Club racers need a 1/10-scale, two-wheel-drive electric off-road truck, sold as a kit without its body shell. They race it by radio on dirt and carpet tracks with jumps, wet or dry, for several five-minute runs a day. They fit their own motor, speed controller, receiver, servo and battery. Between runs they want to reset ride height, wheel angles, gearing and the torque that reaches the wheels, with hand tools. The truck must corner without scrubbing its driven wheels, and survive landing under power.

It is a premium product for enthusiasts: cost matters less than handling, mass and easy repair.

We make model-car kits. We have CNC turning and milling, and the trade's usual suppliers for sheet work, castings, extrusions, plastics, rubber, gears, springs, heat treatment, coating and catalogue parts. None of them supplies carbon laminate.

| Need | Target or limit |
|---|---|
| Volume | 3,000 kits a year |
| Wheelbase, to suit the class's body shells | 284 to 292 mm |
| Width over the tyres, class rule | 330 mm at most |
| Mass ready to run, without shell | 2.1 kg at most |
| Ground clearance at rest | at least 20 mm |
| Vertical travel at each wheel | at least 40 mm |
| Steering of each front wheel, each way, at any wheel height | at least 22° |
| Landing | 100 N upward at any one wheel |
| Roll-over | 100 N spread over the shell |
| Motor to wheel reduction | within 7 to 11:1, changeable |
| Motor | 540 size: 36 mm diameter, 3.175 mm shaft, M3 holes on a 25 mm circle (racing motors have six, cheap ones two opposite) |
| Battery | 7.4 V, 96 x 47 mm, up to 25 mm high |
| Servo | low-profile standard, ear holes 48 x 10 mm, 25-tooth spline |
| Wheel fixing | 12 mm hex, M4 nut |

**Design reasoning**

**What the track asks**

The 100 N landing puts more than five times the truck's whole weight on one wheel. The bought electrics weigh about 0.5 kg, which leaves 1.6 kg for the rest. Geometry and mass decide more than motor power: the drive can be made to slip at a set torque, but a landing can't.

**Where the heavy things go**

1. *Motor ahead of the rear axle.* Its shaft lies 70 mm ahead. The same distance behind the axle it would load the driven wheels more, but take 165 g x 140 / 287 = 80 g off the steered ones. On a jumping truck I want the steering.

2. *Battery across the truck, just ahead of the motor.* Lengthwise, the 96 mm pack would push the 42 g controller out to one side. Crosswise, the controller sits between pack and servo, near the centreline.

3. *A flat plate as the spine.* It is 7075-T6, 2.5 mm thick: 27,000 mm² x 2.5 mm x 2.8 g/cm³ = 190 g. Steel of that size would take 530 g. The nose is bent up 22.5° to ride over bumps, and the front suspension stands square to it, so the kingpins get their caster from the bend. The inner bend radius is 10 mm, four thicknesses, because this alloy cracks on tight bends. Handbooks ask about five to six for a right angle; a trial bend must show that four is enough for 22.5°, or the radius must grow. Nylon side rails and a top plate stiffen it.

**Letting the wheels rise**

4. *One lower arm and one adjustable link per corner.* Two rigid arms would fix the camber; a left- and right-hand threaded link sets it with a spanner. The arms are 6 mm trusses in PA6-GF30, the same both ways up, so one mould serves left and right. The front arm is the weaker. With 100 N at its outer pin and the shock 25 mm inboard, the bending moment at its large window is 2,360 N mm. Two struts, 7.2 mm wide together, carry it at 2,360 / (7.2 x 6² / 6) = 55 MPa, about half the strength of damp material.

5. *Long shocks on tall towers.* Strokes are 26.5 mm front and 36 mm rear, in 12 mm bores. Coil springs of 0.54 and 0.29 N/mm are compressed 9.9 and 20.7 mm at rest, which gives 5.3 and 6.0 N. Full droop takes 9.6 and 19.9 mm of that, so they stay seated. Threaded collars set ride height.

6. *Towers in 4 mm 7075.* At full bump the rear shock pushes with about 160 N. At the tower's 8 mm neck that gives 160 x 28 / (4 x 8² / 6) = 105 MPa in plane. The shock hangs 12 mm off the tower's middle, which also twists the neck: 160 x 12 / (0.246 x 8 x 4²) = 61 MPa in shear. Together that is √(105² + 3 x 61²) = 149 MPa, against a yield of about 500. Phenolic laminate would break; it serves for the lightly loaded battery stops, tabs and tray.

7. *Rear toe-in and anti-squat from the inner pins.* They converge by 3° each and rise by 2° toward the front. Eccentric inserts change each by a degree either way.

**Steering while the wheels move**

8. *Two bellcranks and a rack.* A servo linked straight to the wheels would need unequal rods, and each bump would steer. The rack's balls stand 19.5 mm above the nose, where the rods nearly follow the arms. The 12 mm servo horn turns 28° and 30°. Flanged steel bushes carry the cranks and kingpins.

**Getting 9:1 under a 95 mm tyre**

9. *Two reductions and an idler.* In one stage, a 25-tooth pinion would need a 224-tooth gear of 113 mm, larger than the tyre. I use 88/25, then 56/22: 8.96:1. The top shaft can't mesh directly with the differential, because at 19.5 mm between centres the 45 mm spur would cut through the driveshaft. A 48-tooth idler moves it forward.

10. *A slipper clutch on the top shaft.* A spring and locknut squeeze the spur between two pads, to slip at 0.35 N m. The differential then sees 0.35 x 56 / 22 = 0.89 N m.

11. *A ball differential.* It lets the driven wheels turn at different speeds in a corner, so they needn't scrub. Bevel gears would need hard, accurate teeth, and are adjusted only by changing their oil. Here 14 balls run between hardened rings at 10.5 mm radius, clamped with 500 N: 2 x 0.1 x 500 N x 10.5 mm = 1.05 N m, so the slipper goes first. Fifteen disc springs give that force in a 7.2 mm pocket. A coil of 1.8 mm wire there would see 8 x 500 x 5.2 / (π x 1.8³) = 1,135 MPa before any curvature allowance, and would set.

12. *Motor mount with a third slot.* Two screws hold the motor, in slots that take pinions of 23 to 32 teeth. Six-hole motors use their two lower holes. A mount that stayed below the motor's boss would shut out motors with only two opposite holes, so this one reaches up in front of the boss to a third slot, opposite the rear lower one. Beside a 32-tooth pinion the screw's head there has 12.5 - 2.75 - 8.5 = 1.25 mm of room. The third slot is open to the rear, so that the motor's shaft can drop in behind it; on its way down the motor stays 1.5 mm to the left, which keeps its boss clear of the mount.

**Making 3,000 a year**

- Arms, hubs, blocks, rails, gear case and body mounts: moulded PA6-GF30, with side cores for most of the bores. The case's bearing seats are bored after moulding, in one set-up, so that they line up across the seam.
- Spur, idler and pistons: moulded acetal. Wheels and differential gear: moulded PA6.
- Plate and towers: cut from 7075 sheet and drilled, the plate's nose bent, then anodised.
- Shock bodies, collars and seal caps: turned 7075. Arm and motor mounts: milled.
- Pinion, outdrives, driveshafts and axles: turned 42CrMo4; the pinion hobbed, the outdrives' cups hardened.
- Tyres: compression-moulded natural rubber, glued over foam.
- Bought: sealed bearings, stainless screws, locknuts, O-rings, balls, disc springs, ball studs, titanium turnbuckles, dowels and needle rollers. The racer buys the motor, speed controller, receiver, servo and battery.

**Putting it together**

1. Screw bulkhead, tower mount, steering posts, cranks and rack to the plate; pin on the front arms.
2. Fit the rear arm mounts, inserts, pins and arms.
3. Build the differential, close the gear case round it, stack the slipper, and fit the gearbox.
4. Fit motor mount, servo and rails, then motor, pinion and fan.
5. Fit the rear tower and its body mount.
6. Build the hubs with axles and driveshafts, pin them on and snap on the links.
7. Fit the top plate, front tower and front body mount.
8. Fill, bleed and hang the shocks.
9. Fit electronics and battery, then the wheels with their glued tyres.

**Check against the brief**

| Target | Verdict |
|---|---|
| Volume | Processes chosen for it; not costed |
| Wheelbase | Met: 287 mm |
| Width | Met: 327 mm, over the toed-in rear tyres |
| Mass | Met: 1.83 kg |
| Clearance | Met: 27 mm under the plate, 24.5 under the rear bumper |
| Travel | Met: 48 mm front and 62 mm rear, at the outer hinge pins |
| Steering | Missed in deep bump: the outer wheel turns an estimated 22.4° at ride height, 20.7° at full bump. The servo horn must turn further; how far, and whether the inner tyre then clears its arm and the tie rods the top plate, has to be worked out |
| Landing | Arms and towers have margin on paper; to be tested. Under power, missed on paper: when the slipper slips, the nylon differential gear takes 0.89 N m / 14 mm = 64 N at its teeth. One tooth alone would see about 64 / (8 x 0.5 x 0.41) = 39 MPa, near the yield of damp nylon, which falls further when warm. The gear must be acetal, like the idler, which takes the same force; both to be tested |
| Roll-over | 25 N per post puts about 28 MPa in the front fork; both forks to be tested |
| Reduction | Met: 8.96, and 7.0 to 9.7 with other pinions |
| Motor | Met: six-hole and two-hole motors |
| Battery, servo, wheel fixing | Met: bay 96.8 x 47.8 mm, 25.5 high; ear holes 48 x 10 mm, 25-tooth horn; 12 mm hex, M4 nut |
| Wet running | Sealed bearings and stainless screws; to be tested |
| Five-minute runs | Charge suffices with the pack drawn: 7.4 V x 5 Ah = 37 Wh, against 250 W x 5 min = 21 Wh; wear to be tested |
| Resetting with hand tools | Met: collars for height, links and inserts for wheel angles, pinions for gearing, the slipper's nut for torque |

There is no fuse; electric racers of this size run without one. The controller's cut-offs don't protect the two short battery leads, and a short there could set the pack alight, so the kit's manual must tell the racer to check them for chafing before each run and to unplug the pack after it.

Weak spots I accept:
- Rear toe covers only 2 to 4° and anti-squat 1 to 3°, less than some drivers use.
- The front wheels still steer slightly with the bump, by an estimated 1.3° of toe-out at the top.
- The battery stops have only 3 mm of laminate between each screw hole and the strip's edges.

Open points, not yet in the model that follows. They hold up the release:
- steering lock in deep bump
- differential gear in acetal, for tooth strength

design.py (build123d, millimetres) builds the pieces and their assembly, and ends with product, the parts list, where each made piece names the folder of its shop programs. Its other words: bodies: what moves as one, the first standing still; joins: how the copies of a body hold; joints: a tree, each at 0 in the pose drawn; stops: copies that meet at the end of a range; loops: pins that close a linkage; couples: gears, screws, belts and cables; rolls: how it runs on the floor; springs: their two ends; cables: drawn only; order: each copy with the way it comes from, and how far; show: about six seconds of the product at work; along: threaded on before the wire is fixed; yearly: how many are made in a year; spec: the ratings, loads, sizes and flows of such a product. Part 1 of 3:

FILE: design.py
"""1/10 two-wheel-drive racing truck. The rear axle is at x = 0, the nose points to +x, the left side is +y."""
from functools import cache
from math import acos, asin, atan2, cos, degrees, radians, sin, sqrt, tan

from build123d import *


X, Y, Z = Vector(1, 0, 0), Vector(0, 1, 0), Vector(0, 0, 1)
CUT, KEEP = Mode.SUBTRACT, Mode.INTERSECT
SIDES = (-1, 1)  # right, left
DRAFT, WALL, BOSS = 0.7, 2, 6.4
M3, PILOT, CLEAR, SINK, PIN_BORE = 3, 2.5, 3.4, 6.72, 3.2  # in nylon the screws form their own threads in a PILOT hole
DEEP, END_PLAY = 8.2, 0.2  # a pilot hole for 7.5 of thread; the play of a shaft beside a moulded seat
GATE_FLAT = 0.5  # on a moulding that fills its seat, the gate's stub stands on a flat this deep

# Frame. Heights count from the deck, the top of the plate; on the kicked-up nose they count from the bend.
TYRE_R, DECK_Z, PLATE_T, NOSE_X, KICK, BEND_R = 47.5, 29.5, 2.5, 265, 22.5, 10
AXLE_Z = TYRE_R - DECK_Z
DECK = Pos(0, 0, DECK_Z)
NOSE = Pos(NOSE_X, 0, DECK_Z) * Rot(0, -KICK, 0)
U, W = X.rotate(Axis.Y, -KICK), Z.rotate(Axis.Y, -KICK)  # along the nose, and square to it
BEND_LEG, BEND_Y = BEND_R * tan(radians(KICK / 2)), 25
PLATE_EDGE = [(-29, 16), (13, 16), (19, 23), (52, 44), (78, 62), (152, 63), (176, 52), (198, 46), (243, 37), (260, BEND_Y)]
NOSE_EDGE = [(4, BEND_Y), (10, 16), (50, 16)]
PLATE_SLOTS = [(92, 30, 16), (152, 30, 16), (152, 0, 16)]  # x, y, length
RAIL_EDGE = [(52, 42), (53, 53), (67, 61), (80, 69), (144, 68), (175, 54), (198, 47), (243.5, 35.5), (243.5, 27.5), (237, 27.5), (233, 31), (198, 41), (175, 48), (158, 54), (90, 54), (89, 41)]
RAIL_POCKETS = [[(56, 43.5), (87, 43), (87.5, 48.5), (80.5, 48.5), (80, 54), (62, 54.5), (56.5, 51.5)], [(64.5, 57), (151.5, 56.5), (153, 61.5), (143.5, 66), (80.5, 67), (68, 59.5)],
                [(160, 55.3), (175.5, 49.8), (198.5, 42.8), (236, 32), (237, 35.6), (197.5, 45.2), (174.5, 52.2), (161, 58.3)]]
RAIL_TAIL, RAIL_LOW, RAIL_HIGH, RAIL_POST = 5, 10, 18, (240, 31)  # a key passes over the tail to the motor screws
RAIL_SCREWS = [(84, 52), (156, 56), (205, 39.5), RAIL_POST]
TOP_T, TOP_SEAT, TOP_KNEE = 3, 22.5, 20  # behind its knee it runs level, and clears the tie rods at full bump and lock
TOP_EDGE = [(269, 0), (268, 9), (261, 16), (251, 23), (244, 27.5), (235, 27), (235, 35.5), (244, 35.5), (253, 33.5), (263, 25.5), (272, 17), (283, 12.5), (283, 0)]
TOP_RECESS = [(269.7, 9.5), (262.2, 17.2), (251.7, 24.5), (246, 28.5), (246, 33.3), (252.3, 31.9), (261.9, 24.2), (271, 15.6), (275, 14)]
TOWER_T = 4
REAR_TOWER = [(0, 36), (21, 36), (22, 48), (27, 55.5), (50, 70), (53, 77), (49, 81.5), (42, 79), (23, 62.5), (0, 62.5)]
REAR_TOWER_SCREWS, REAR_FORK_SCREW = [(8, 49), (17, 41)], (16, 56)
FRONT_TOWER = [(0, 15.5), (16, 15.5), (17, 33), (34, 48), (35.5, 56), (29, 58.5), (21, 53), (9, 42), (0, 42)]
FRONT_TOWER_X, FRONT_TOWER_SCREW, FRONT_FORK_SCREW, MOUNT_TOP = 38, (12, 31), (12, 22), 15
REAR_POST, FRONT_POST, FORK_T, FORK_LEG = (-45, 18, 60), (311.5, 30.5, 46), 4, 10  # the seats of the body posts
POST_BASE, CLIP_Z = 4, 8.7
BUMPER_T = 2.5

# Electrics
BATTERY_X, BATTERY, LAMINATE = 122, (47, 96, 22.5), 2.5  # a low "shorty" pack; the bay takes the standard 96 x 47 x 25
HOLD_Y, STOP_SCREWS, STOP_EDGE, BATTERY_PLAY = 53, (-16.5, 16.5), 4.6, 0.4
TAB_Z, BATTERY_PAD = 25.5, (12, 8, 4)  # foam under each tab, as thick as the pack needs, presses it down
TICKS, TICK = range(-8, 9, 4), (1, 2.5, 0.3)  # engraved on the stops: width, length, depth
PLUGS = [(-19, -43.5), (19, -43.5)]
TRAY_T, TRAY_SCREWS = LAMINATE, [(162, -38), (190, 25)]
TRAY_EDGE = [(157, -43), (189, -43), (195, -37), (195, 30), (157, 30)]
SERVO_X, SERVO, SERVO_EARS, SERVO_SCREWS = 212, (26, 40, 20), 232, [(24, 15.5), (24, 5.5)]  # a low-profile standard servo, ear holes 48 x 10
SERVO_OUT, SERVO_MOUNT_T, SERVO_FOOT = Vector(241, -10, 10.5), 8, 27.3
FAN, FAN_Z, FAN_SIZE, FAN_T, FAN_PITCH = Pos(39.5, 29.5) * Rot(0, 0, 30), 17, 30, 10, 24  # its mouth is turned toward the motor
FAN_MOUNT_T, FAN_FEET = 3, [(4, -BOSS / 2), (20, -BOSS / 2)]
CONTROLLER, RECEIVER, CAPACITOR = Vector(178.5, 7, TRAY_T), Vector(177.5, -30, TRAY_T), Vector(179, -12.5, TRAY_T)
MOTOR_TABS, CONTROLLER_POSTS = (82, 60, 38), (10, 5, 0, -5, -10)

# Suspension
ARM_T, LUG, HUB_HALF, CASTER_HALF, EAR_PLAY = 6, 7, 7.8, 6, 0.2
HINGE_HOLE, BULKHEAD_HOLE = 3.15, 3.1  # for the 3 mm hinge pins: moulded, and drilled
REAR_PIN, REAR_OUTER = Vector(0, 20, 5), Vector(0, 123, 6.5)
TOE, ANTI_SQUAT = 3, 2  # the inner pins close in and rise toward the front
ARM_MOUNTS, ARM_MOUNT_T, ARM_MOUNT_H, ARM_MOUNT_SCREW, ARM_PIN = (-25, 18.5), 7, 5, 9, 45
INSERT, INSERT_L, INSERT_DEEP, ECCENTRIC = 6, 5, 4.5, 0.4  # turning an insert changes toe or anti-squat by a degree
FRONT_AXLE_X, KINGPIN_Y = 28, 115
KINGPIN = Vector(FRONT_AXLE_X, KINGPIN_Y, (AXLE_Z - FRONT_AXLE_X * U.Z) / W.Z)
CASTER_PIN, CASTER_GAP = Vector(0, -12, -10.5), 13  # from the middle of the kingpin; its screws end clear of the wheel bearing
FRONT_PIN, FRONT_OUTER = Vector(FRONT_AXLE_X, 18, 4), KINGPIN + CASTER_PIN
BULKHEAD_X, BULKHEAD_L, BULKHEAD_H, BULKHEAD_SCREWS = 20, 22, 7.5, [(25, 8), (36, 8)]  # under the tower mount
LONG_SPAN, SHORT_SPAN, FRONT_LUG_X = 34, 24, -14
REAR_LUGS, REAR_CHEEK, PIN_SOCKET = [(-16.1, -9.1), (11.6, 18.6)], 23.5, (2, 1.3)
REAR_ARM = [(-16.1, 0), (-16.1, 9), (-13.5, 26), (-17.5, 48), (-19, 74), (-17, 90), (-17, 103), (-8, 103), (-8, 90), (8, 90), (8, 103), (17, 103), (17, 90), (REAR_CHEEK, 80), (REAR_CHEEK, 67),
            (20, 67), (20, 75.5), (15, 75.5), (15, 66.5), (10, 64), (10, 50), (18.6, 34), (18.6, 0), (11.6, 0), (11.6, 6), (-9.1, 6), (-9.1, 0)]
REAR_WINDOWS = [[(-8.5, 9.5), (10.5, 9.5), (1.5, 20)], [(15, 9.5), (15, 28), (4.5, 22.5)], [(-12.5, 10.5), (-1.5, 22.5), (-10, 27)], [(1.5, 25), (15, 32.5), (7.5, 46.5), (-13.5, 46.5), (-10.5, 31.5)],
                [(-14, 50), (3, 50), (-15.5, 68)], [(2, 55.5), (2, 77), (-8.5, 66)], [(-11, 68.5), (6, 86.5), (-13.5, 86.5), (-15.5, 73)], [(6, 79), (19.5, 79), (14, 87)]]
FRONT_ARM = [(-14, 0), (-14, 66), (-12, 76), (-12, 85), (-6.2, 85), (-6.2, 76), (6.2, 76), (6.2, 85), (12, 85), (12, 79), (18, 63), (20, 0), (14.2, 0), (14.2, 5.5), (-8.2, 5.5), (-8.2, 0)]
FRONT_WINDOWS = [[(-10.5, 9), (12, 9), (-10.5, 29)], [(16, 10), (15.5, 32), (-9, 32)],
                 [(-10.5, 35.5), (15, 35.5), (14.5, 56.5), (2.5, 56.5), (2.5, 65.5), (-2.5, 65.5), (-2.5, 56.5), (-10.5, 56.5)],
                 [(-10.5, 64), (-5.5, 64), (-5.5, 72.5), (-9, 72.5)], [(5.5, 64), (14, 64), (10.5, 72.5), (5.5, 72.5)]]
REAR_KNOB, FRONT_KNOB = (8.5, 34), (-17, 30)  # moulded balls for an anti-roll bar

# Links and steering
BALL_D, BALL_PLAY, BALL_H, STUD, CUP_L, CUP_D = 5.5, 0.05, 5, 6, 20, 5.5
REAR_BALL, HUB_BALL = Vector(-14.5, 19, 29.5), Vector(0, 119, AXLE_Z + 17.5)
FRONT_BALL, CASTER_BALL, STEER_BALL = Vector(47, 27, 22), Vector(12, -10, 12), Vector(-21, -10, BALL_H + STUD / 2)
LINK_MOUNT = [(-5.5, -19), (9, -19), (15.3, -13), (15.3, -6.7), (8.7, -6.7), (6.2, -13.1), (-5.5, -13.1)]  # it is screwed to a ledge of the caster block
LEDGE_Z, LEDGE_T, LEDGE_SCREWS, SMALL_PILOT = CASTER_BALL.Z - BALL_H - STUD, 6, [(-2.6, -16), (2.6, -16)], 2.1
BALL_MOUNT_T, CAP_SCREW = 4, (-23, 14.5)
BALL_MOUNT = [(-28, 0), (-28, 16), (-16, 23.5), (-10.5, 22.5), (-10.5, 13.6), (-17.6, 13.6), (-17.6, 0)]
FRONT_ROD, REAR_ROD, LINK_ROD, ROD_SQUARE, ROD_COLLAR, ROD_THREAD = 58, 80, 14, 4, 5, 15
CRANK, CRANK_L, CRANK_T, CRANK_BALL, CRANK_LIFT = Vector(15, 10, 9.2), 18, 4, 10.5, 0.6  # under the top plate
PIVOT_BORE, BUSH_FLANGE = 4, 0.5  # reamed, in the cranks and the caster blocks
RACK_T, RACK_BALL = 6, Vector(5, 25, 19.5)  # with the balls at this height the wheels hardly steer as they rise
HORN_L, HORN_T, SPLINE = 12, 11, (25, 5.9, 5.4)  # a 25-tooth servo spline
HORN_HUB, HORN_LEAN, LOCK = 6, 360 / SPLINE[0], [-28, 30]  # the horn stands one tooth off upright

# Shocks: z runs from the top eye down. The rear ones are longer by LONGER.
# Each holds about 3 ml of silicone oil, bled through the cap's screw with the shaft pushed home. The oil is not drawn
REAR_SHOCK_TOP, REAR_SHOCK_ARM = Vector(12, 47.5, 75.5), 70
FRONT_SHOCK_TOP, FRONT_SHOCK_ARM = Vector(FRONT_AXLE_X, 30, 53), 60
LONGER, FINE, BODY_Z, COLLAR_Z, SEAL_Z, FLOOR_Z = 9.5, 0.75, 7.5, 17, 38.5, 36.5  # strokes of 26.5 and 36: the chassis lands before the shocks close
EYE_TOP, EYE_THREAD, EYE_NECK, CUP_T, CUP_SEAT, BALL_W = 10, 5.5, 4.8, 1.8, 12.5, 5
PISTON_AT, PISTON_T, PISTON_STUD, PISTON_WASHER = 45, 2.3, 4.7, (5, 2.2, 0.3)
PISTON_HOLES = 4  # from the shaft
GLAND, LIP, SHIM, SEAL_ROOM = 6.4, 1, 0.7, 2.2  # between two lips lie a guide, an O-ring, a spacer, an O-ring and a guide
BLEED, BLEED_PILOT = Vector(0, 6.5, 2.5), 1.6
CAP_LEAD = (15.9, 0.7, 20)  # the cap's lead-in for its O-ring: mouth, length, angle
SPRING_D, REAR_COIL, FRONT_COIL = 18.6, (1.1, 9.5, 20.7), (1.2, 7.5, 9.9)  # wire, coils, sag: 0.29 and 0.54 N/mm carry the truck at this height, and stay seated at full droop

# Drive. The gearbox's x, y are the truck's x, z, from the rear axle.
MODULE, BACKLASH = 0.5, 0.08
PINION_N, SPUR_N, TOP_N, IDLER_N, DIFF_N = 25, 88, 22, 48, 56
TOP_SHAFT, MOTOR_Z, MOTOR_Y, MOTOR_L, MOTOR_D, MOTOR_SHAFT, MOTOR_PCD = Vector(42.5, 6), 1, -19, 47, 36, 3.175, 25  # a 540 motor
MOTOR = Vector(TOP_SHAFT.X + sqrt((MODULE * (PINION_N + SPUR_N) / 2) ** 2 - (TOP_SHAFT.Y - MOTOR_Z) ** 2), MOTOR_Z)
MOTOR_SCREWS = [Vector(MOTOR_PCD / 2, 0).rotate(Axis.Z, a) for a in (240, 300)]
MOTOR_MOUNT_T, MOTOR_FEET, MOTOR_SLOT = 7, (-12.5, 0), (-0.5, 2)  # the slots set the mesh, for pinions of 23 to 32 teeth
CASE_HALF, CASE_SEAT, GEAR_W, CASE_FEET = 13, 11.5 + END_PLAY, 8, [(-9, 9), (32, 9)]
CASE_EDGE = [(-15, -18), (13, -18), (13.5, -12.2), (23.5, -12.2), (24, -18), (50, -18), (51, 8), (53, 16), (53, 23), (34, 23.5), (22, 26.5), (2.1, 26.5), (2.1, 17.5), (-2, 17.5), (-2, 35),
             (-10, 35), (-11.5, 13.5), (-17.2, 6.5), (-17.2, 2.5), (-28, 2.5), (-28, -7.5), (-17.5, -7.5)]
IDLER_PIN, IDLER_DEEP, CASE_STOCK = (5, 20), 10.2, 0.4  # the pin also sets the two halves to each other
CASE_SCREWS, GUARD_SCREWS = [(11, 19), (44, -9)], [(37, 18.5), (48.5, 18.5)]
GUARD_R, GUARD_Y, SLIPPER_Y, SPUR_Y, SPUR_W, PAD_T, SHAFT_HEX, SLIPPER_SPRING = 23.8, 20, 22, 27, 4.5, 1, 5, 7
GEAR_PRESS = 0.1  # the plastic gears are this tight on their bearings, so that they still grip when hot and damp
DIFF_BALL, DIFF_BALLS, DIFF_TRACK, RING_D, RING_FLAT, RING_T = 2.5, 14, 10.5, 23, 6, 1  # a ball differential
DIFF_FACE, DIFF_SCREW, THRUST_Z, THRUST_T, DIFF_SPRING_Z, DIFF_SPRING = 1.45, 2.5, 5.5, 3, 3, (7, 3.2, 9.5)
BONE_IN, BONE_L, BONE_D, BONE_BALLS, BONE_ENDS, SLOT_W, SLOT_L, FORK_DEPTH = 22.5, 92.5, 3.5, (7, 7.4), (2.4, 3), 2.1, 11, 5.5
PIN_PRESS, PIN_SLIP, ROLLER_L = 1.98, 2.1, 9.8  # the cross pins are needle rollers, which pass through a 10 mm bearing
BEARINGS = {"Wheel bearing": (5, 10, 4), "Hub bearing": (10, 15, 4), "Diff bearing": (10, 15, 4), "Idler bearing": (5, 10, 4), "Shaft bearing": (6, 10, 3),
            "Pilot bearing": (5, 8, 2.5)}

# Wheels, on the usual 12 mm hex with an M4 nut
RIM_Y, RIM_W, BEAD_R, FLANGE_R, HEX, HEX_Y, HEX_L, HEX_PIN, HEX_PIN_HOLE, WEB = 109, 51, 28, 31, 12, 130, 7.5, 131.5, 1.6, 3
HEX_BORE, HEX_SLIT, HEX_SLOT, HEX_SCREW, HEX_SCREW_D = 5.03, 1, 11.4, Vector(3.9, 1.8, 4.8), 1.6  # each hex is clamped on over its pin
REAR_AXLE_Y, FRONT_AXLE_Y, HUB_Y, AXLE_THREAD, TREAD = 111.5, 109.5, 113, 7.5, 2


def tip_d(teeth):
    return MODULE * (teeth + 2)


def shock_body(longer):
    """Outside and inside, as (diameter, length) steps from z = 0, like the other turned pieces below."""
    return ([(15, 3.5), (13.8, 1.5), (18, 2), (13.8, 1.5), (15, 11), (14, 10.5 + longer), (8.8, 1.5), (10, 3.3), (8.8, 1.7)],
            [(12, FLOOR_Z - BODY_Z + longer), (5, LIP), (GLAND, 3 * SHIM + 2 * SEAL_ROOM)])


def shock_shaft(longer):
    return [(2, PISTON_STUD), (3, PISTON_AT - EYE_TOP + EYE_THREAD + longer)], []


def hinge_pin(span):
    return [(5.5, 2), (3, span + 5)], []


def outdrive(spigot, inside):
    return spigot + [(13.9, DIFF_BALL / 2 + RING_T - DIFF_FACE), (RING_D, 2), (11.5, 3.25), (10, 19.5)], inside


SPRING_SEAT = SPRING_D - 2 * FRONT_COIL[0] - 0.2
COLLAR = [(19.5, 3), (SPRING_SEAT, 1.5)], [(15, 0.8), (16.6, 1.3), (15, 2.4)]  # an O-ring in the groove brakes it on the thread
SEAL_CAP = [(12, 6.5)], [(10, 3.8), (9.25, 1.7), (5, LIP)]
SHAFT_GUIDE = [(GLAND - 0.1, SHIM), (4.9, LIP)], [(3.1, SHIM + LIP)]
SEAL_SPACER = [(GLAND - 0.1, SHIM)], [(PIN_BORE, SHIM)]
SHOCK_BUSH = [(8, 4), (7, 3.5)], [(PIN_BORE, 7.5)]
BATTERY_POST = [(7, 1.5), (6, 11.5)], [(PIN_BORE, TAB_Z - RAIL_LOW - LAMINATE)]
PIVOT_BUSH = [(6.5, BUSH_FLANGE), (PIVOT_BORE - 0.05, 4.2)], [(3.1, BUSH_FLANGE + 4.2)]
STEERING_POST = [(7, CRANK.Z)], [(M3, CRANK.Z)]
REAR_AXLE = [(11.5, 1.5), (10, 9.5), (5, 14.5), (4, 10)], [(7.6, 7.5)]
FRONT_AXLE = [(6.5, 1.5), (5, 26), (4, 10)], []
TOP_SHAFT_STEPS = [(6, 5.5), (7, 4.5), (tip_d(TOP_N), GEAR_W), (7, 4.5), (6, 26.5)], [(3.2, 49)]
PINION = [(10, 6), (tip_d(PINION_N), 5.5)], [(MOTOR_SHAFT, 11.5)]
INNER_PLATE = [(10, 2.7), (33, 2), (9, 3.5)], [(SHAFT_HEX, 8.2)]
OUTER_PLATE = [(33, 1.5), (10, 3.2)], [(SHAFT_HEX, 4.7)]
SPIGOT, OUTDRIVE_END, OUTDRIVE_CUP = 5.2, 27, 7.2  # the left outdrive's spigot carries the gear and runs in the right outdrive
RIGHT_OUTDRIVE = outdrive([], [(8, 2.5), (OUTDRIVE_CUP, 0.3), (2.7, THRUST_Z - DIFF_FACE - 2.8), (OUTDRIVE_CUP, OUTDRIVE_END - THRUST_Z)])
LEFT_OUTDRIVE = outdrive([(5, SPIGOT)], [(2.7, SPIGOT - DIFF_FACE + DIFF_SPRING_Z), (OUTDRIVE_CUP, OUTDRIVE_END - DIFF_SPRING_Z)])
NUT_HOLDER, HOLDER_EAR, DIFF_NUT = ([(7, 5)], [(3, 5)]), 1.6, (DIFF_SCREW, 5, 2, 0.75)
COUPLING = [(3.9, 5.6)], []
SLIPPER_HOLES = [Vector(7.5 + 1.6 * k, 0).rotate(Axis.Z, 120 * row + 11 * k) for row in range(3) for k in range(5)]


# ---------------------------------------------------------------- features

def aim(at, way=Z, x=None):
    return Location(Plane(Vector(at), x_dir=x, z_dir=Vector(way)))


def both_sides(points):
    return [(x, s * y) for x, y in points for s in SIDES]


def across(half):
    """A whole outline from the half that runs along x."""
    half = [p for p in half if p[1]]
    return half + [(x, -y) for x, y in reversed(half)]


def upright(half):
    """A whole outline from the half that runs along y."""
    return [(x, y) for y, x in across([(y, x) for x, y in half])]


def outline(points, r=0):
    """A face through the points, each corner rounded with r or as much of it as fits."""
    points = [Vector(*p) for p in points]
    face = Face(Wire.make_polygon(points))
    for a, b, c in zip(points[-1:] + points, points, points[1:] + points[:1]):
        angle = (a - b).get_angle(c - b)
        fits = int(4.6 * min((a - b).length, (c - b).length) * tan(radians(min(angle, 170) / 2))) / 10
        if r and angle < 172:
            face = face.fillet_2d(min(r, fits), [face.vertices().sort_by_distance(b)[0]])
    return face if face.normal_at().Z > 0 else -face


def slab(face, thick, plane=Plane.XY, draft=0, both=False, mode=Mode.ADD):
    """Extrudes a face from a plane; with draft it narrows as it goes."""
    for length in (thick, -thick) if both else (thick,):
        way = Z * (1 if length > 0 else -1)
        solid = Solid.extrude(face, Z * length)
        if draft:
            solid = solid.draft([f for f in solid.faces() if abs(f.normal_at().Z) < 0.5], Plane((0, 0, 0), z_dir=way), draft)
        add(plane.location * solid, mode=mode)


def box(x0, x1, y0, y1, r=0):
    return outline([(x0, y0), (x1, y0), (x1, y1), (x0, y1)], r)


def hexagon(flats):
    return outline([(X * flats / sqrt(3)).rotate(Axis.Z, 30 + 60 * k) for k in range(6)])


def rod(at, way, d, length, draft=0, mode=Mode.ADD):
    plane = Plane(Vector(at), z_dir=Vector(way))
    add(Solid.make_cone(d / 2, d / 2 - length * tan(radians(draft)), length, plane) if draft else Solid.make_cylinder(d / 2, length, plane), mode=mode)


def hole(at, way, d, depth, draft=0):
    rod(at, way, d, depth, draft, CUT)


def sunk_hole(at, way, depth):
    hole(at, way, CLEAR, depth)
    hole(at, way, SINK, (SINK - CLEAR) / 2, 45)


def spun(points, mode=Mode.ADD):
    revolve(Plane.XZ * outline(points), Axis.Z, mode=mode)


def turned(outside, inside, z0=0):
    for steps, mode in ((outside, Mode.ADD), (inside, CUT)):
        z, points = z0, [(0, z0)]
        for d, length in steps:
            points += [(d / 2, z), (d / 2, z := z + length)]
        if steps:
            spun(points + [(0, z)], mode)

def gate_flat(piece):
    split(piece, Plane.YZ.offset(piece.bounding_box().max.X - GATE_FLAT), Keep.BOTTOM)


def length(steps):
    return sum(step[1] for step in steps)

def gear(teeth):
    """Involute teeth of 20 degrees; one points along x."""
    pitch = MODULE * teeth / 2
    base, tip, root = pitch * cos(radians(20)), pitch + MODULE, pitch - 1.25 * MODULE

    def flank(r, side):
        roll = acos(min(base / r, 1))
        half = degrees((1.571 * MODULE - BACKLASH) / 2 / pitch + tan(radians(20)) - radians(20) - tan(roll) + roll)
        return (X * r).rotate(Axis.Z, side * half)

    up, down = ([flank(r, side) for r in (root, pitch, tip)] for side in SIDES)
    tooth = [Edge.make_three_point_arc(*up), Edge.make_line(up[2], down[2]), Edge.make_three_point_arc(*down[::-1]), Edge.make_line(down[0], up[0].rotate(Axis.Z, 360 / teeth))]
    return Face(Wire([edge.rotate(Axis.Z, 360 * k / teeth) for k in range(teeth) for edge in tooth]))


def spline(play=0):
    teeth, tip, root = SPLINE
    return outline([(X * ((tip if k % 2 else root) / 2 + play)).rotate(Axis.Z, 180 * k / teeth) for k in range(2 * teeth)])


def ball_eye(at=Location(), width=4.4):
    """A ring that snaps over a 5.5 mm ball from either side."""
    h, r = width / 2, (BALL_D + BALL_PLAY) / 2
    lip = Vector(2.6, sqrt(r * r - 2.6 ** 2))
    edges = [Edge.make_three_point_arc((lip.X, -lip.Y), (r, 0), lip), *Wire.make_polygon([lip, (3.1, h), (0, h), (0, -h), (3.1, -h), (lip.X, -lip.Y)], close=False).edges()]
    add(at * Solid.revolve(Plane.XZ * outline([(0, -h), (3.8, -h), (4.2, -1), (4.2, 1), (3.8, h), (0, h)]), 360, Axis.Z))
    add(at * Solid.revolve(Plane.XZ * Face(Wire(edges)), 360, Axis.Z), mode=CUT)


def band(line, thick):
    """A side view that hangs under a line."""
    return outline(line + [(x, z - thick) for x, z in reversed(line)])


def recess(half, line):
    """Sinks a top face that follows a line, and leaves a rib round it."""
    skin = Solid.extrude(Plane.XZ.offset(40) * band([(x, z + 1) for x, z in line], 2), Y * 80)
    add(Solid.extrude(outline(across(half), 4), Z * 70) & skin, mode=CUT)


def on_nose(x, y, z):
    """A point of the nose, seen from the deck."""
    return X * NOSE_X + U * x + Y * y + W * z


def sided(point, s):
    return Vector(point.X, s * point.Y, point.Z)


def corner(a, b, opposite):
    return degrees(acos((a * a + b * b - opposite * opposite) / (2 * a * b)))


def heading(v):
    return degrees(atan2(v.Y, v.X))


# ---------------------------------------------------------------- places that follow from the sizes

CROSS = Vector(0, BONE_IN + BONE_L, AXLE_Z)  # each rear corner is toed and tilted about its outer joint, so that the driveshafts run straight
REARS = [DECK * Pos(sided(CROSS, s)) * Rot(0, 0, -s * TOE) * Rot(0, -ANTI_SQUAT, 0) * Pos(-sided(CROSS, s)) for s in SIDES]
PIN_WAY = X.rotate(Axis.Y, -ANTI_SQUAT).rotate(Axis.Z, -TOE)
PIN_AT = (DECK.inverse() * REARS[1] * Pos(REAR_PIN)).position
INSERTS = [PIN_AT + PIN_WAY * (x + s * (INSERT_DEEP - (ARM_MOUNT_T + INSERT_L) / 2) - PIN_AT.X) / PIN_WAY.X + (Y + Z) * ECCENTRIC for x, s in zip(ARM_MOUNTS, SIDES)]
REAR_EYE = (REARS[1].inverse() * DECK * Pos(REAR_SHOCK_TOP)).position
REAR_ARM_L, FRONT_ARM_L = (REAR_OUTER - REAR_PIN).length, (FRONT_OUTER - FRONT_PIN).length
IDLER = (X * MODULE * (DIFF_N + IDLER_N) / 2).rotate(Axis.Z, heading(TOP_SHAFT) + corner(MODULE * (DIFF_N + IDLER_N) / 2, TOP_SHAFT.length, MODULE * (IDLER_N + TOP_N) / 2))
SERVO_FEET = [(SERVO_EARS - SERVO_MOUNT_T / 2, SERVO_FOOT)]
MOTOR_FOOT_HOLES = [(MOTOR.X + x, MOTOR_Y - MOTOR_MOUNT_T / 2) for x in MOTOR_FEET]
DECK_NYLON = both_sides(CASE_FEET) + both_sides(RAIL_SCREWS) + [tuple((FAN * Pos(at)).position)[:2] for at in FAN_FEET]
DECK_METAL = both_sides([(ARM_MOUNTS[1], ARM_MOUNT_SCREW)] + SERVO_FEET) + MOTOR_FOOT_HOLES
DECK_PLAIN = both_sides([(ARM_MOUNTS[0], ARM_MOUNT_SCREW)])
NOSE_SUNK, NOSE_PLAIN = both_sides([(CRANK.X, CRANK.Y), BULKHEAD_SCREWS[0]]), both_sides(BULKHEAD_SCREWS[1:])
FAN_SCREWS = [Vector(FAN_PITCH / 2, 0, FAN_Z + s * FAN_PITCH / 2) for s in SIDES]
HORN_BALL = SERVO_OUT + Vector(HORN_T + BALL_H, 0, HORN_L).rotate(Axis.X, HORN_LEAN)
LINK_BALL = on_nose(CRANK.X - CRANK_BALL, CRANK.Y, CRANK.Z + CRANK_LIFT + CRANK_T + BALL_H)
TOP_LINE = [(234, RAIL_HIGH + TOP_T), (244, RAIL_HIGH + TOP_T), (257, on_nose(TOP_KNEE, 0, TOP_SEAT).Z + TOP_T), *[(p.X, p.Z + TOP_T) for p in (on_nose(x, 0, TOP_SEAT) for x in (TOP_KNEE, 32))]]
FRONT_SEAT = (NOSE.inverse() * DECK * Pos(FRONT_POST)).position
PLUMB = Z.rotate(Axis.Y, KICK)  # upright, seen from the nose
FRONT_FORK_LINE = [(40, FRONT_FORK_SCREW[1] + 3), (52, FRONT_FORK_SCREW[1] + 3), *[(FRONT_SEAT.X + x, FRONT_SEAT.Z - x * tan(radians(KICK))) for x in (-4, 6)]]
REAR_FORK_LINE = [(0, REAR_FORK_SCREW[1] + FORK_T / 2), (-17, REAR_FORK_SCREW[1] + FORK_T / 2), (-38, REAR_POST[2]), (-50, REAR_POST[2])]


# ---------------------------------------------------------------- frame

def make_chassis_plate():
    flat, nose = NOSE_X - BEND_LEG, Plane(on_nose(0, 0, 0), U, W)
    with BuildPart() as p:
        slab(outline(across(PLATE_EDGE + [(flat, BEND_Y)])), -PLATE_T)
        revolve(Plane.YZ.offset(flat) * box(-BEND_Y, BEND_Y, -PLATE_T, 0), Axis((flat, 0, BEND_R), -Y), KICK)
        slab(outline(across([(BEND_LEG, BEND_Y)] + NOSE_EDGE)), -PLATE_T, nose)
        for x, y, long in PLATE_SLOTS:
            for s in SIDES if y else (1,):
                slab(box(x - 3.5, x + 3.5, s * y - long / 2, s * y + long / 2, 3), -PLATE_T, mode=CUT)
        for x, y in DECK_NYLON + DECK_METAL:
            sunk_hole((x, y, -PLATE_T), Z, PLATE_T)
        for x, y in NOSE_SUNK:
            sunk_hole(on_nose(x, y, -PLATE_T), W, PLATE_T)
        for x, y in DECK_PLAIN:
            hole((x, y, 0), -Z, CLEAR, PLATE_T)
        for x, y in NOSE_PLAIN:
            hole(on_nose(x, y, 0), -W, CLEAR, PLATE_T)
        for x, y in TRAY_SCREWS:
            hole((x, y, 0), -Z, M3, PLATE_T)
    return p.part


@cache
def make_left_rail():
    with BuildPart() as p:
        slab(outline(RAIL_EDGE, 3), RAIL_HIGH, draft=DRAFT)
        for pocket in RAIL_POCKETS:
            slab(outline(pocket, 1.2), WALL - RAIL_HIGH, Plane.XY.offset(RAIL_HIGH), DRAFT, mode=CUT)
        slab(outline([(40, RAIL_TAIL), (82, RAIL_TAIL), (92, RAIL_LOW), (160, RAIL_LOW), (200, 13), (230, RAIL_HIGH), (230, 30), (40, 30)]), -80, Plane.XZ, mode=CUT)
        stops = [(BATTERY_X + x, HOLD_Y) for x in (0, *STOP_SCREWS)]
        for x, y in stops + RAIL_SCREWS[:3]:
            rod((x, y, 0), Z, BOSS, RAIL_LOW, DRAFT)
        for x, y in stops:
            hole((x, y, RAIL_LOW), -Z, PILOT, DEEP)
        for x, y in RAIL_SCREWS:
            hole((x, y, 0), Z, PILOT, DEEP)
        hole((*RAIL_POST, RAIL_HIGH), -Z, PILOT, 8)
    return p.part


def make_right_rail():
    return make_left_rail().mirror(Plane.XZ)


def make_top_plate(drilled=True):
    with BuildPart() as p:
        slab(outline(across(TOP_EDGE), 8), 40)
        extrude(Plane.XZ * band(TOP_LINE, TOP_T), 40, both=True, mode=KEEP)
        recess(TOP_RECESS, TOP_LINE)
        for x, y in both_sides([RAIL_POST]):
            hole((x, y, 0), Z, CLEAR, 40)
        for x, y in both_sides(BULKHEAD_SCREWS[:1]) * drilled:
            hole(on_nose(x, y, TOP_SEAT - 1), W, CLEAR, 6)
    return p.part


def bulkhead_section():
    r = FRONT_PIN.Z
    with BuildSketch() as s:
        Rectangle(2 * FRONT_PIN.Y, BULKHEAD_H, align=(Align.CENTER, Align.MIN))
        with Locations(*[(side * FRONT_PIN.Y, r) for side in SIDES]):
            Circle(r)
    return s.sketch.face()


def make_front_bulkhead():
    section = bulkhead_section()
    with BuildPart() as p:
        slab(section, BULKHEAD_L, Plane.YZ.offset(BULKHEAD_X))
        for s in SIDES:
            hole((BULKHEAD_X, s * FRONT_PIN.Y, FRONT_PIN.Z), X, BULKHEAD_HOLE, BULKHEAD_L)
        for x, y in both_sides(BULKHEAD_SCREWS):
            hole((x, y, 0), Z, CLEAR, BULKHEAD_H)
    return p.part


def make_tower_mount():
    top, x1, (y, high) = MOUNT_TOP, FRONT_TOWER_X, FRONT_TOWER_SCREW
    deck = Plane.XY.offset(top)
    with BuildPart() as p:
        slab(outline(across([(20.5, 12), (28, 16.5), (40, 17), (43, 30), (51, 30), (51, 20), (45, 12)]), 3), -4, deck, DRAFT)
        slab(box(x1 - 3.5, x1, -y, y), high - top + 2, deck, DRAFT)
        for s in SIDES:
            slab(box(x1 - 7.5, x1, s * y - 3, s * y + 3, 1), high - top + 3.5, deck, DRAFT)
            for (x, side), up in zip(BULKHEAD_SCREWS, (TOP_SEAT - top, 0)):
                rod((x, s * side, top), -Z, BOSS, top - BULKHEAD_H, DRAFT)
                if up:
                    rod((x, s * side, top), Z, BOSS, up, DRAFT)
                hole((x, s * side, BULKHEAD_H), Z, PILOT, TOP_SEAT - BULKHEAD_H if up else DEEP)
            for z in (high, FRONT_FORK_SCREW[1]):
                hole((x1, s * y, z), -X, PILOT, 8)
            seat = sided(FRONT_BALL, s) - Z * BALL_H
            rod((seat.X, seat.Y, top), Z, 5.8, seat.Z - top, DRAFT)
            hole(seat, -Z, PILOT, STUD)
            hole((x1 - 4.5, s * (y + 0.5), top - 4), Z, PILOT, 8, DRAFT)  # cores out the pillar
    return p.part


def tower(edge, screws, top):
    with BuildPart() as p:
        slab(outline(upright(edge), 4), TOWER_T)
        for y, z in screws + [(top.Y, top.Z), (top.Y - 4, top.Z - 2.8)]:
            for s in SIDES:
                hole((s * y, z, 0), Z, PIN_BORE, TOWER_T)
    return p.part


def make_rear_tower():
    return tower(REAR_TOWER, [*REAR_TOWER_SCREWS, REAR_FORK_SCREW], REAR_SHOCK_TOP)


def make_front_tower():
    return tower(FRONT_TOWER, [FRONT_TOWER_SCREW, FRONT_FORK_SCREW], FRONT_SHOCK_TOP)


def make_rear_body_mount():
    (x, y, z), (side, high), face = REAR_POST, REAR_FORK_SCREW, -TOWER_T / 2
    with BuildPart() as p:
        slab(outline(across([(face, side + 3), (-16, side + 3), (-26, y + 3.5), (x - 3.5, y + 3.5), (x - 3.5, y - 3.5), (x + 5, y - 3.5), (-17, 5)]), 3), 70)
        extrude(Plane.XZ * band(REAR_FORK_LINE, FORK_T), 40, both=True, mode=KEEP)
        recess([(face - 1.5, side - 4), (-16.5, side - 4), (-26, y + 2), (x + 6, y + 2), (x + 6, y - 2), (-15.5, 6)], REAR_FORK_LINE)
        for s in SIDES:
            rod((face, s * side, high), -X, BOSS, 13)
            hole((face, s * side, high), -X, PILOT, 11)
            hole((x, s * y, 0), Z, CLEAR, 70)
    return p.part


def make_front_body_mount(drilled=True):
    (y, z), face, seat = FRONT_FORK_SCREW, FRONT_TOWER_X + TOWER_T, FRONT_SEAT
    front = face + FORK_LEG
    with BuildPart() as p:
        slab(outline(across([(front - 4, y - 3), (face, y - 3), (face, y + 3), (front - 3, y + 3.5), (seat.X - 5, seat.Y), (seat.X - 2, seat.Y + 4.5), (seat.X + 3.5, seat.Y + 2.5),
                             (seat.X + 3.5, seat.Y - 3.5), (front, y + 4)]), 1.5), 50)
        extrude(Plane.XZ * outline(FRONT_FORK_LINE + [(x, h - t) for (x, h), t in zip(FRONT_FORK_LINE[::-1], (FORK_T / W.Z, FORK_T / W.Z, 6, 6))]), 40, both=True, mode=KEEP)
        for s in SIDES:
            hole((face, s * y, z), X, PIN_BORE, FORK_LEG)
            if drilled:
                hole(sided(seat, s) + PLUMB, -PLUMB, CLEAR, 7)
    return p.part


def body_post(pad):
    z = POST_BASE
    with BuildPart() as p:
        spun([(0, 0), (3, 0), (3.1, z), (pad / 2, z), (pad / 2, z + 1.2), (2.8, z + 1.8), (2.3, z + 2.5), (2.2, z + 6), (0, z + 6)])
        add(Pos(0, 0, z + 6) * Solid.make_sphere(2.2, angle1=0))
        hole((0, 0, 0), Z, PILOT, z + 2.6)
        hole((0, -3, CLIP_Z), Y, 1.3, 6)  # for the body clip
    return p.part


def make_rear_body_post():
    return body_post(15)


def make_front_body_post():
    return body_post(11.5)


def bumper(reach, half, screw):
    """Lies under the plate; x runs outward from its two screws."""
    with BuildPart() as p:
        slab(outline(across([(-5, screw + 5), (reach - 8, screw + 5), (reach - 4, half), (reach, half)]), 2), BUMPER_T)
        slab(box(reach - 2.5, reach, -half + 2, half - 2, 1), 3, Plane.XY.offset(BUMPER_T))
        for s in SIDES:
            sunk_hole((0, s * screw, 0), Z, BUMPER_T)
    return p.part


def make_front_bumper():
    return bumper(20, 24, BULKHEAD_SCREWS[1][1])


def make_rear_bumper():
    return bumper(8, 15, ARM_MOUNT_SCREW)


def make_battery_stop():
    end, side = BATTERY[1] / 2 + BATTERY_PLAY - HOLD_Y, BATTERY[0] / 2 + BATTERY_PLAY
    with BuildPart() as p:
        slab(outline(upright([(side + 6, STOP_EDGE), (side + 6, -14), (side + 2, -18), (side, -18), (side, end)]), 2.5), LAMINATE)
        for s in SIDES:
            hole((s * (side - 0.8), end - 0.8, 0), Z, 3.2, LAMINATE)  # corner relief for the cutter
        for x in (0, *STOP_SCREWS):
            hole((x, 0, 0), Z, PIN_BORE, LAMINATE)
        with BuildSketch(Plane.XY.offset(LAMINATE)):
            with Locations(*[(x, STOP_EDGE) for x in TICKS]):
                SlotOverall(2 * TICK[1], TICK[0], 90)
        extrude(amount=-TICK[2], mode=CUT)
    return p.part


def make_battery_tab():
    with BuildPart() as p:
        slab(outline([(-2.5, 4), (-9, -17), (9, -17), (2.5, 4)], 3), LAMINATE)
        for y in (0, -8):
            hole((0, y, 0), Z, PIN_BORE, LAMINATE)
    return p.part


def plain(steps):
    with BuildPart() as p:
        turned(*steps)
    return p.part


def make_battery_post():
    return plain(BATTERY_POST)


def make_tray():
    with BuildPart() as p:
        slab(outline(TRAY_EDGE, 3), TRAY_T)
        for x, y in TRAY_SCREWS:
            hole((x, y, 0), Z, PIN_BORE, TRAY_T)
    return p.part


def make_servo_mount():
    inner, top = SERVO[1] / 2 + 0.4, SERVO[2] + 1.5
    with BuildPart() as p:
        slab(outline(upright([(inner, top), (inner, 0), (SERVO_FOOT + 3, 0), (SERVO_FOOT + 3, 9), (28, top - 2), (24, top + 2.5)]), 1.5), SERVO_MOUNT_T)
        for s in SIDES:
            for y, z in SERVO_SCREWS:
                hole((s * y, z, 0), Z, M3, SERVO_MOUNT_T)
            hole((s * SERVO_FOOT, 0, SERVO_MOUNT_T / 2), Y, M3, 6.5)
            hole((s * SERVO_FOOT, 0, SERVO_MOUNT_T / 2), Y, PILOT, 7.5)
    return p.part


def make_fan_mount():
    with BuildPart() as p:
        slab(outline([(0.5, 0), (23.5, 0), (23.5, 9), (18, 33), (8.5, 33), (8.5, 26), (13.5, 21), (13.5, 13), (8.5, 8.5), (0.5, 8.5)], 1), FAN_MOUNT_T, Plane.XZ)
        for x, y in FAN_FEET:
            slab(box(x - 3.1, x + 3.1, 0, 7.7), BOSS, Plane.XZ, 0.5)
            hole((x, y, 0), Z, PILOT, DEEP)
        for at in FAN_SCREWS:
            hole(at, -Y, CLEAR, FAN_MOUNT_T)
    return p.part


# ---------------------------------------------------------------- suspension and steering

def arm(edge, windows, long, lugs, knob):
    """Flat and the same both ways up, so that one moulding serves both sides. lugs: (x0, x1, at the outer pin)."""
    slab(outline(edge), ARM_T / 2, both=True)
    for window in windows:
        slab(outline(window, 1), ARM_T / 2, both=True, mode=CUT)
    for x0, x1, outer in lugs:
        rod((x0, long * outer, 0), X, LUG, x1 - x0)
        hole((x0, long * outer, 0), X, HINGE_HOLE, x1 - x0)
    add(Pos(knob) * Solid.make_sphere(1.75))
    rod(knob, X, 2.2, 6)

def make_rear_arm():
    ear, screw = HUB_HALF + EAR_PLAY, (REAR_CHEEK, REAR_SHOCK_ARM)
    with BuildPart() as p:
        arm(REAR_ARM, REAR_WINDOWS, REAR_ARM_L, [*[(*lug, 0) for lug in REAR_LUGS], (-LONG_SPAN / 2, -ear, 1), (ear, LONG_SPAN / 2, 1)], REAR_KNOB)
        for k in range(3):
            rod((2.5, REAR_SHOCK_ARM - 4 * k, 0), X, LUG, 7)
        hole(screw, -X, PILOT, 17)
        hole((REAR_CHEEK, REAR_SHOCK_ARM - 8), -X, PILOT, 19.5)  # cores out the inner ridge
        hole(screw, -X, PIN_BORE, REAR_CHEEK - REAR_EYE.X)
    return p.part


def make_front_arm():
    ear, screw = CASTER_HALF + EAR_PLAY, (FRONT_LUG_X, FRONT_SHOCK_ARM)
    with BuildPart() as p:
        arm(FRONT_ARM, FRONT_WINDOWS, FRONT_ARM_L, [(FRONT_LUG_X, -8.2, 0), (14.2, FRONT_LUG_X + LONG_SPAN, 0), (-SHORT_SPAN / 2, -ear, 1), (ear, SHORT_SPAN / 2, 1)], FRONT_KNOB)
        hole(screw, X, PILOT, 26)
        hole(screw, X, PIN_BORE, -FRONT_LUG_X)
    return p.part


def insert_outline():
    return box(-INSERT / 2, INSERT / 2, -INSERT / 2, INSERT / 2, 1.6)


def arm_mount(insert):
    y, z, ear = insert.Y, insert.Z, INSERT / 2 + WALL
    with BuildPart() as p:
        slab(outline(upright([(y + ear, 0), (y + ear, z + ear), (y - ear + 0.5, z + ear), (y - ear - 0.5, ARM_MOUNT_H)]), ear), ARM_MOUNT_T)
        for s in SIDES:
            slab(Pos(s * y, z) * insert_outline(), -INSERT_DEEP, Plane.XY.offset(ARM_MOUNT_T), mode=CUT)
            hole((s * ARM_MOUNT_SCREW, 0, ARM_MOUNT_T / 2), Y, M3, ARM_MOUNT_H)
    return p.part


def make_arm_mount():
    return arm_mount(INSERTS[0])


def make_narrow_arm_mount():
    return arm_mount(INSERTS[1])


def make_pin_insert():
    """x runs along its diagonal. Its hole is waisted, so that the pin may lean."""
    with BuildPart() as p:
        slab(insert_outline().rotate(Axis.Z, 45), INSERT_L / 2, both=True)
        for s in SIDES:
            hole(-X * ECCENTRIC * sqrt(2), Z * s, 3.05, INSERT_L / 2, -5.5)
        gate_flat(p.part)
    return p.part


def make_rear_hub():
    """y counts from the hinge pin, z from the axle."""
    inner, outer, pin, ball = HUB_Y - REAR_OUTER.Y, HEX_Y - REAR_OUTER.Y, REAR_OUTER.Z - AXLE_Z, HUB_BALL - (0, REAR_OUTER.Y, AXLE_Z)
    with BuildPart() as p:
        rod((0, inner, 0), Y, 19, 6)
        rod((0, inner + 6, 0), Y, 19, outer - inner - 6, 12)
        slab(box(-2, 2, pin, -5), HUB_HALF - 2, Plane.YZ, DRAFT, both=True)
        for s in SIDES:
            rod((0, 0, pin), X * s, LUG, HUB_HALF, DRAFT)
        rod((0, ball.Y, 6), Z, LUG, ball.Z - BALL_H - 6)
        hole((0, inner, 0), Y, 15, 4)
        hole((0, inner, 0), Y, 13, 10)
        hole((0, inner, 0), Y, 8.6, 15)
        hole((0, outer, 0), -Y, 10, 4 + END_PLAY)
        hole((-HUB_HALF, 0, pin), X, HINGE_HOLE, 2 * HUB_HALF)
        hole((0, ball.Y, 0), Z, PILOT, ball.Z)
    return p.part


@cache
def make_left_caster_block(bore=PIVOT_BORE):
    gap, out, pin, low = CASTER_GAP + BUSH_FLANGE + 0.1, CASTER_GAP + length(PIVOT_BUSH[0]) - 0.2, CASTER_PIN, LEDGE_Z - LEDGE_T
    with BuildPart() as p:
        slab(outline([(4, gap), (4, out), (-9, out), (-13, gap), (-13, -out), (4, -out), (4, -gap), (-9, -gap), (-9, gap)], 1.5), CASTER_HALF - 0.5, Plane.YZ, DRAFT, both=True)
        slab(outline([(-12, LEDGE_Z), (-19, LEDGE_Z), (-19, low + 1.5), (-17.5, low), (-12, low)]), CASTER_HALF - 0.5, Plane.YZ, DRAFT, both=True)
        for s in SIDES:
            rod(pin, X * s, LUG, CASTER_HALF, DRAFT)
            hole((0, -12.4, LEDGE_Z - LEDGE_T / 2), X * s, 2.5, CASTER_HALF, -DRAFT)  # cores out the ledge's root
        hole(pin - X * CASTER_HALF, X, HINGE_HOLE, 2 * CASTER_HALF)
        hole((0, 0, -out), Z, bore, 2 * out)
        for x, y in LEDGE_SCREWS:
            hole((x, y, LEDGE_Z), -Z, SMALL_PILOT, LEDGE_T)
    return p.part


def make_right_caster_block(bore=PIVOT_BORE):
    return make_left_caster_block(bore).mirror(Plane.XZ)


def make_link_mount():
    """The same both ways up, so that one moulding serves both sides."""
    with BuildPart() as p:
        slab(outline(LINK_MOUNT, 2), STUD / 2, both=True)
        for (x, y), d in zip([*LEDGE_SCREWS, (CASTER_BALL.X, CASTER_BALL.Y)], (2.6, 2.6, PILOT)):
            hole((x, y, -STUD / 2), Z, d, STUD)
    return p.part


def make_steering_block():
    outer, ball = HEX_Y - KINGPIN_Y, STEER_BALL
    with BuildPart() as p:
        rod((0, -4, 0), Y, 14, outer + 4)
        for s in SIDES:
            rod((0, 0, 0), Z * s, 7.4, CASTER_GAP, DRAFT)
        slab(outline([(0, -3), (-12, -4), (ball.X + 1, ball.Y - 4.5), (ball.X - 4.5, ball.Y - 1.5), (-15, 2), (0, 9)], 3), ball.Z - BALL_H, both=True)
        hole((0, -4, 0), Y, 10, 4)
        hole((0, -4, 0), Y, 8.6, outer + 4)
        hole((0, outer, 0), -Y, 10, 4 + END_PLAY)
        hole((0, 0, -CASTER_GAP), Z, PILOT, 2 * CASTER_GAP)
        hole(ball, -Z, PILOT, BALL_H + STUD + 1)
    return p.part


def socket_pin(span):
    flats, deep = PIN_SOCKET
    with BuildPart() as p:
        turned(*hinge_pin(span))
        slab(hexagon(flats).rotate(Axis.Z, 30), deep, mode=CUT)
    return p.part


def make_long_hinge_pin():
    return socket_pin(LONG_SPAN)


def make_short_hinge_pin():
    return socket_pin(SHORT_SPAN)


def make_ball_mount():
    with BuildPart() as p:
        slab(outline(across(BALL_MOUNT), 2), BALL_MOUNT_T)
        for s in SIDES:
            hole((CAP_SCREW[0], s * CAP_SCREW[1], 0), Z, CLEAR, BALL_MOUNT_T)
            hole((REAR_BALL.X, s * REAR_BALL.Y, 0), Z, M3, BALL_MOUNT_T)
    return p.part


def make_case_cap():
    with BuildPart() as p:
        slab(outline(across([(-28.5, 13), (-26, 18), (-19.8, 18), (-17.6, 12)]), 2), WALL)
        for x, y in both_sides([CAP_SCREW]):
            hole((x, y, 0), Z, CLEAR, WALL)
    return p.part


def make_ball_cup():
    """The turnbuckle forms its own thread in it, either hand, and the nylon's grip holds the setting."""
    with BuildPart() as p:
        rod((7, 0, 0), -X, CUP_D, 3.6, 10)
        rod((7, 0, 0), X, CUP_D, CUP_L - 7)
        ball_eye()
        hole((CUP_L, 0, 0), -X, PILOT, CUP_L - 5.5)
    return p.part


def make_pivot_bush():
    return plain(PIVOT_BUSH)


def make_steering_post():
    return plain(STEERING_POST)


def make_bellcrank():
    with BuildPart() as p:
        with BuildSketch():
            SlotCenterPoint((-CRANK_L / 2, 0), (0, 0), 7.6)
        extrude(amount=CRANK_T)
        for x, d in ((0, PIVOT_BORE), (-CRANK_L, PIVOT_BORE), (-CRANK_BALL, M3)):
            hole((x, 0, 0), Z, d, CRANK_T)
    return p.part


def make_rack():
    """Its top lies on y = 0; z runs forward."""
    y, z = RACK_BALL.Y, RACK_BALL.Z - CRANK.Z
    with BuildPart() as p:
        slab(outline(upright([(y - 8, 0), (y - 3, z), (y + 2, z - 1), (y - 6, -STUD)]), 2), RACK_T / 2, both=True)
        for s in SIDES:
            rod((s * y, z, -RACK_T / 2), Z, LUG, RACK_T)
            hole((s * y, z, -RACK_T / 2), Z, PILOT, RACK_T)
            hole((s * CRANK.Y, 0, 0), -Y, PILOT, STUD)
    return p.part


def make_servo_horn():
    with BuildPart() as p:
        with BuildSketch():
            SlotCenterPoint((0, HORN_L / 2), (0, HORN_L), 9.5)
        extrude(amount=HORN_HUB, taper=DRAFT)
        rod((0, HORN_L, 0), Z, 8.5, HORN_T, DRAFT)
        slab(spline(0.02), 3, mode=CUT)
        hole((0, 0, 0), Z, CLEAR, HORN_HUB)
        hole((0, HORN_L, HORN_T), -Z, PILOT, STUD)
        hole((0, HORN_L, 0), Z, 4.5, HORN_T - STUD, DRAFT)
    return p.part


# ---------------------------------------------------------------- shocks

def make_front_shock_body():
    return plain(shock_body(0))


def make_rear_shock_body():
    return plain(shock_body(LONGER))


def make_front_shock_shaft():
    return plain(shock_shaft(0))


def make_rear_shock_shaft():
    return plain(shock_shaft(LONGER))


def make_shock_cap(tapped=True):
    mouth = BODY_Z + 5
    with BuildPart() as p:
        spun([(0, 4), (5, 4), (8.9, 5.5), (9.1, mouth), (0, mouth)])
        for k in range(8):
            hole((X * 10.6 + Z * 9).rotate(Axis.Z, 22.5 + 45 * k), -Z, 4, 6, -2)  # finger grips
        slab(outline([(-4.5, 0), (4.5, 0), (4.5, 5.5), (-6.5, 5.5)]), 2.2, Plane.YZ, both=True)
        rod((-2.2, 0, 0), X, 9, 4.4)
        rod(BLEED, Z, 4.6, 3.5)
        hole((-3, 0, 0), X, BALL_D + 0.1, 6)
        hole(BLEED, Z, BLEED_PILOT, 4.5)
        hole((0, 0, mouth), -Z, 5.5, BODY_Z)  # room for the piston's nut
        hole((0, 0, mouth), -Z, 15 - FINE, 6.2)
        hole((0, 0, mouth), -Z, 15.4, 1.5)
        hole((0, 0, mouth), -Z, *CAP_LEAD)
        if tapped:
            hole((0, 0, mouth), -Z, 15, 5)
    return p.part


def make_collar():
    return plain(COLLAR)


def make_seal_cap():
    return plain(SEAL_CAP)


def gland_ring(steps):
    with BuildPart() as p:
        turned(*steps)
        gate_flat(p.part)
    return p.part


def make_shaft_guide():
    return gland_ring(SHAFT_GUIDE)


def make_seal_spacer():
    return gland_ring(SEAL_SPACER)


def make_piston():
    seat, bore, sunk = PISTON_WASHER
    with BuildPart() as p:
        turned([(11.8, PISTON_T)], [(bore, PISTON_T - sunk), (seat + 0.2, sunk)])
        for s in SIDES:
            hole((0, PISTON_HOLES * s, 0), Z, 1.7, PISTON_T)
    return p.part


def make_rod_end(tapped=True):
    with BuildPart() as p:
        rod((5.5, 0, 0), -X, 5.8, 2.1, 25)
        rod((5.5, 0, 0), X, 5.8, EYE_TOP - CUP_T - 5.5)
        rod((5.5, 0, 0), X, EYE_NECK, EYE_TOP - 5.5)
        ball_eye(width=4.2)
        hole((EYE_TOP, 0, 0), -X, PILOT, EYE_THREAD + 1)
        if tapped:
            hole((EYE_TOP, 0, 0), -X, M3, EYE_THREAD)
    return p.part


def make_spring_cup():
    """It sits round the rod end's neck; lifted off that, it slips off the shaft sideways."""
    bore, seat, spigot = EYE_NECK / 2 + 0.05, CUP_SEAT - EYE_TOP + CUP_T, SPRING_SEAT / 2
    with BuildPart() as p:
        spun([(bore, 0), (6.6, 0), (9.75, seat - 1.2), (9.75, seat), (spigot, seat), (spigot - 0.1, seat + 4), (6.6, seat + 4), (6.4, CUP_T), (bore, CUP_T)])
        slab(box(-10, 0, -1.6, 1.6), seat + 4, draft=-0.5, mode=CUT)
    return p.part


def make_shock_bush():
    with BuildPart() as p:
        turned(*SHOCK_BUSH)
        slab(hexagon(SHOCK_BUSH[0][1][0]), length(SHOCK_BUSH[0]), mode=KEEP)
    return p.part


def make_pivot_ball():
    with BuildPart() as p:
        Sphere(BALL_D / 2)
        Box(BALL_D, BALL_D, BALL_W, mode=KEEP)
        turned([(4.2, BALL_W)], [(PIN_BORE, BALL_W)], -BALL_W / 2)
    return p.part


def shock_foot(pin, outer, along, top):
    foot = pin + (outer - pin).normalized() * along
    return Vector(top.X, foot.Y, foot.Z)


REAR_SHOCK_FOOT = shock_foot(REAR_PIN, REAR_OUTER, REAR_SHOCK_ARM, REAR_EYE)
FRONT_SHOCK_FOOT = shock_foot(FRONT_PIN, FRONT_OUTER, FRONT_SHOCK_ARM, FRONT_SHOCK_TOP)
REAR_SHOCK_L, FRONT_SHOCK_L = (REAR_EYE - REAR_SHOCK_FOOT).length, (FRONT_SHOCK_TOP - FRONT_SHOCK_FOOT).length
SPRING_Z = COLLAR_Z + COLLAR[0][0][1]
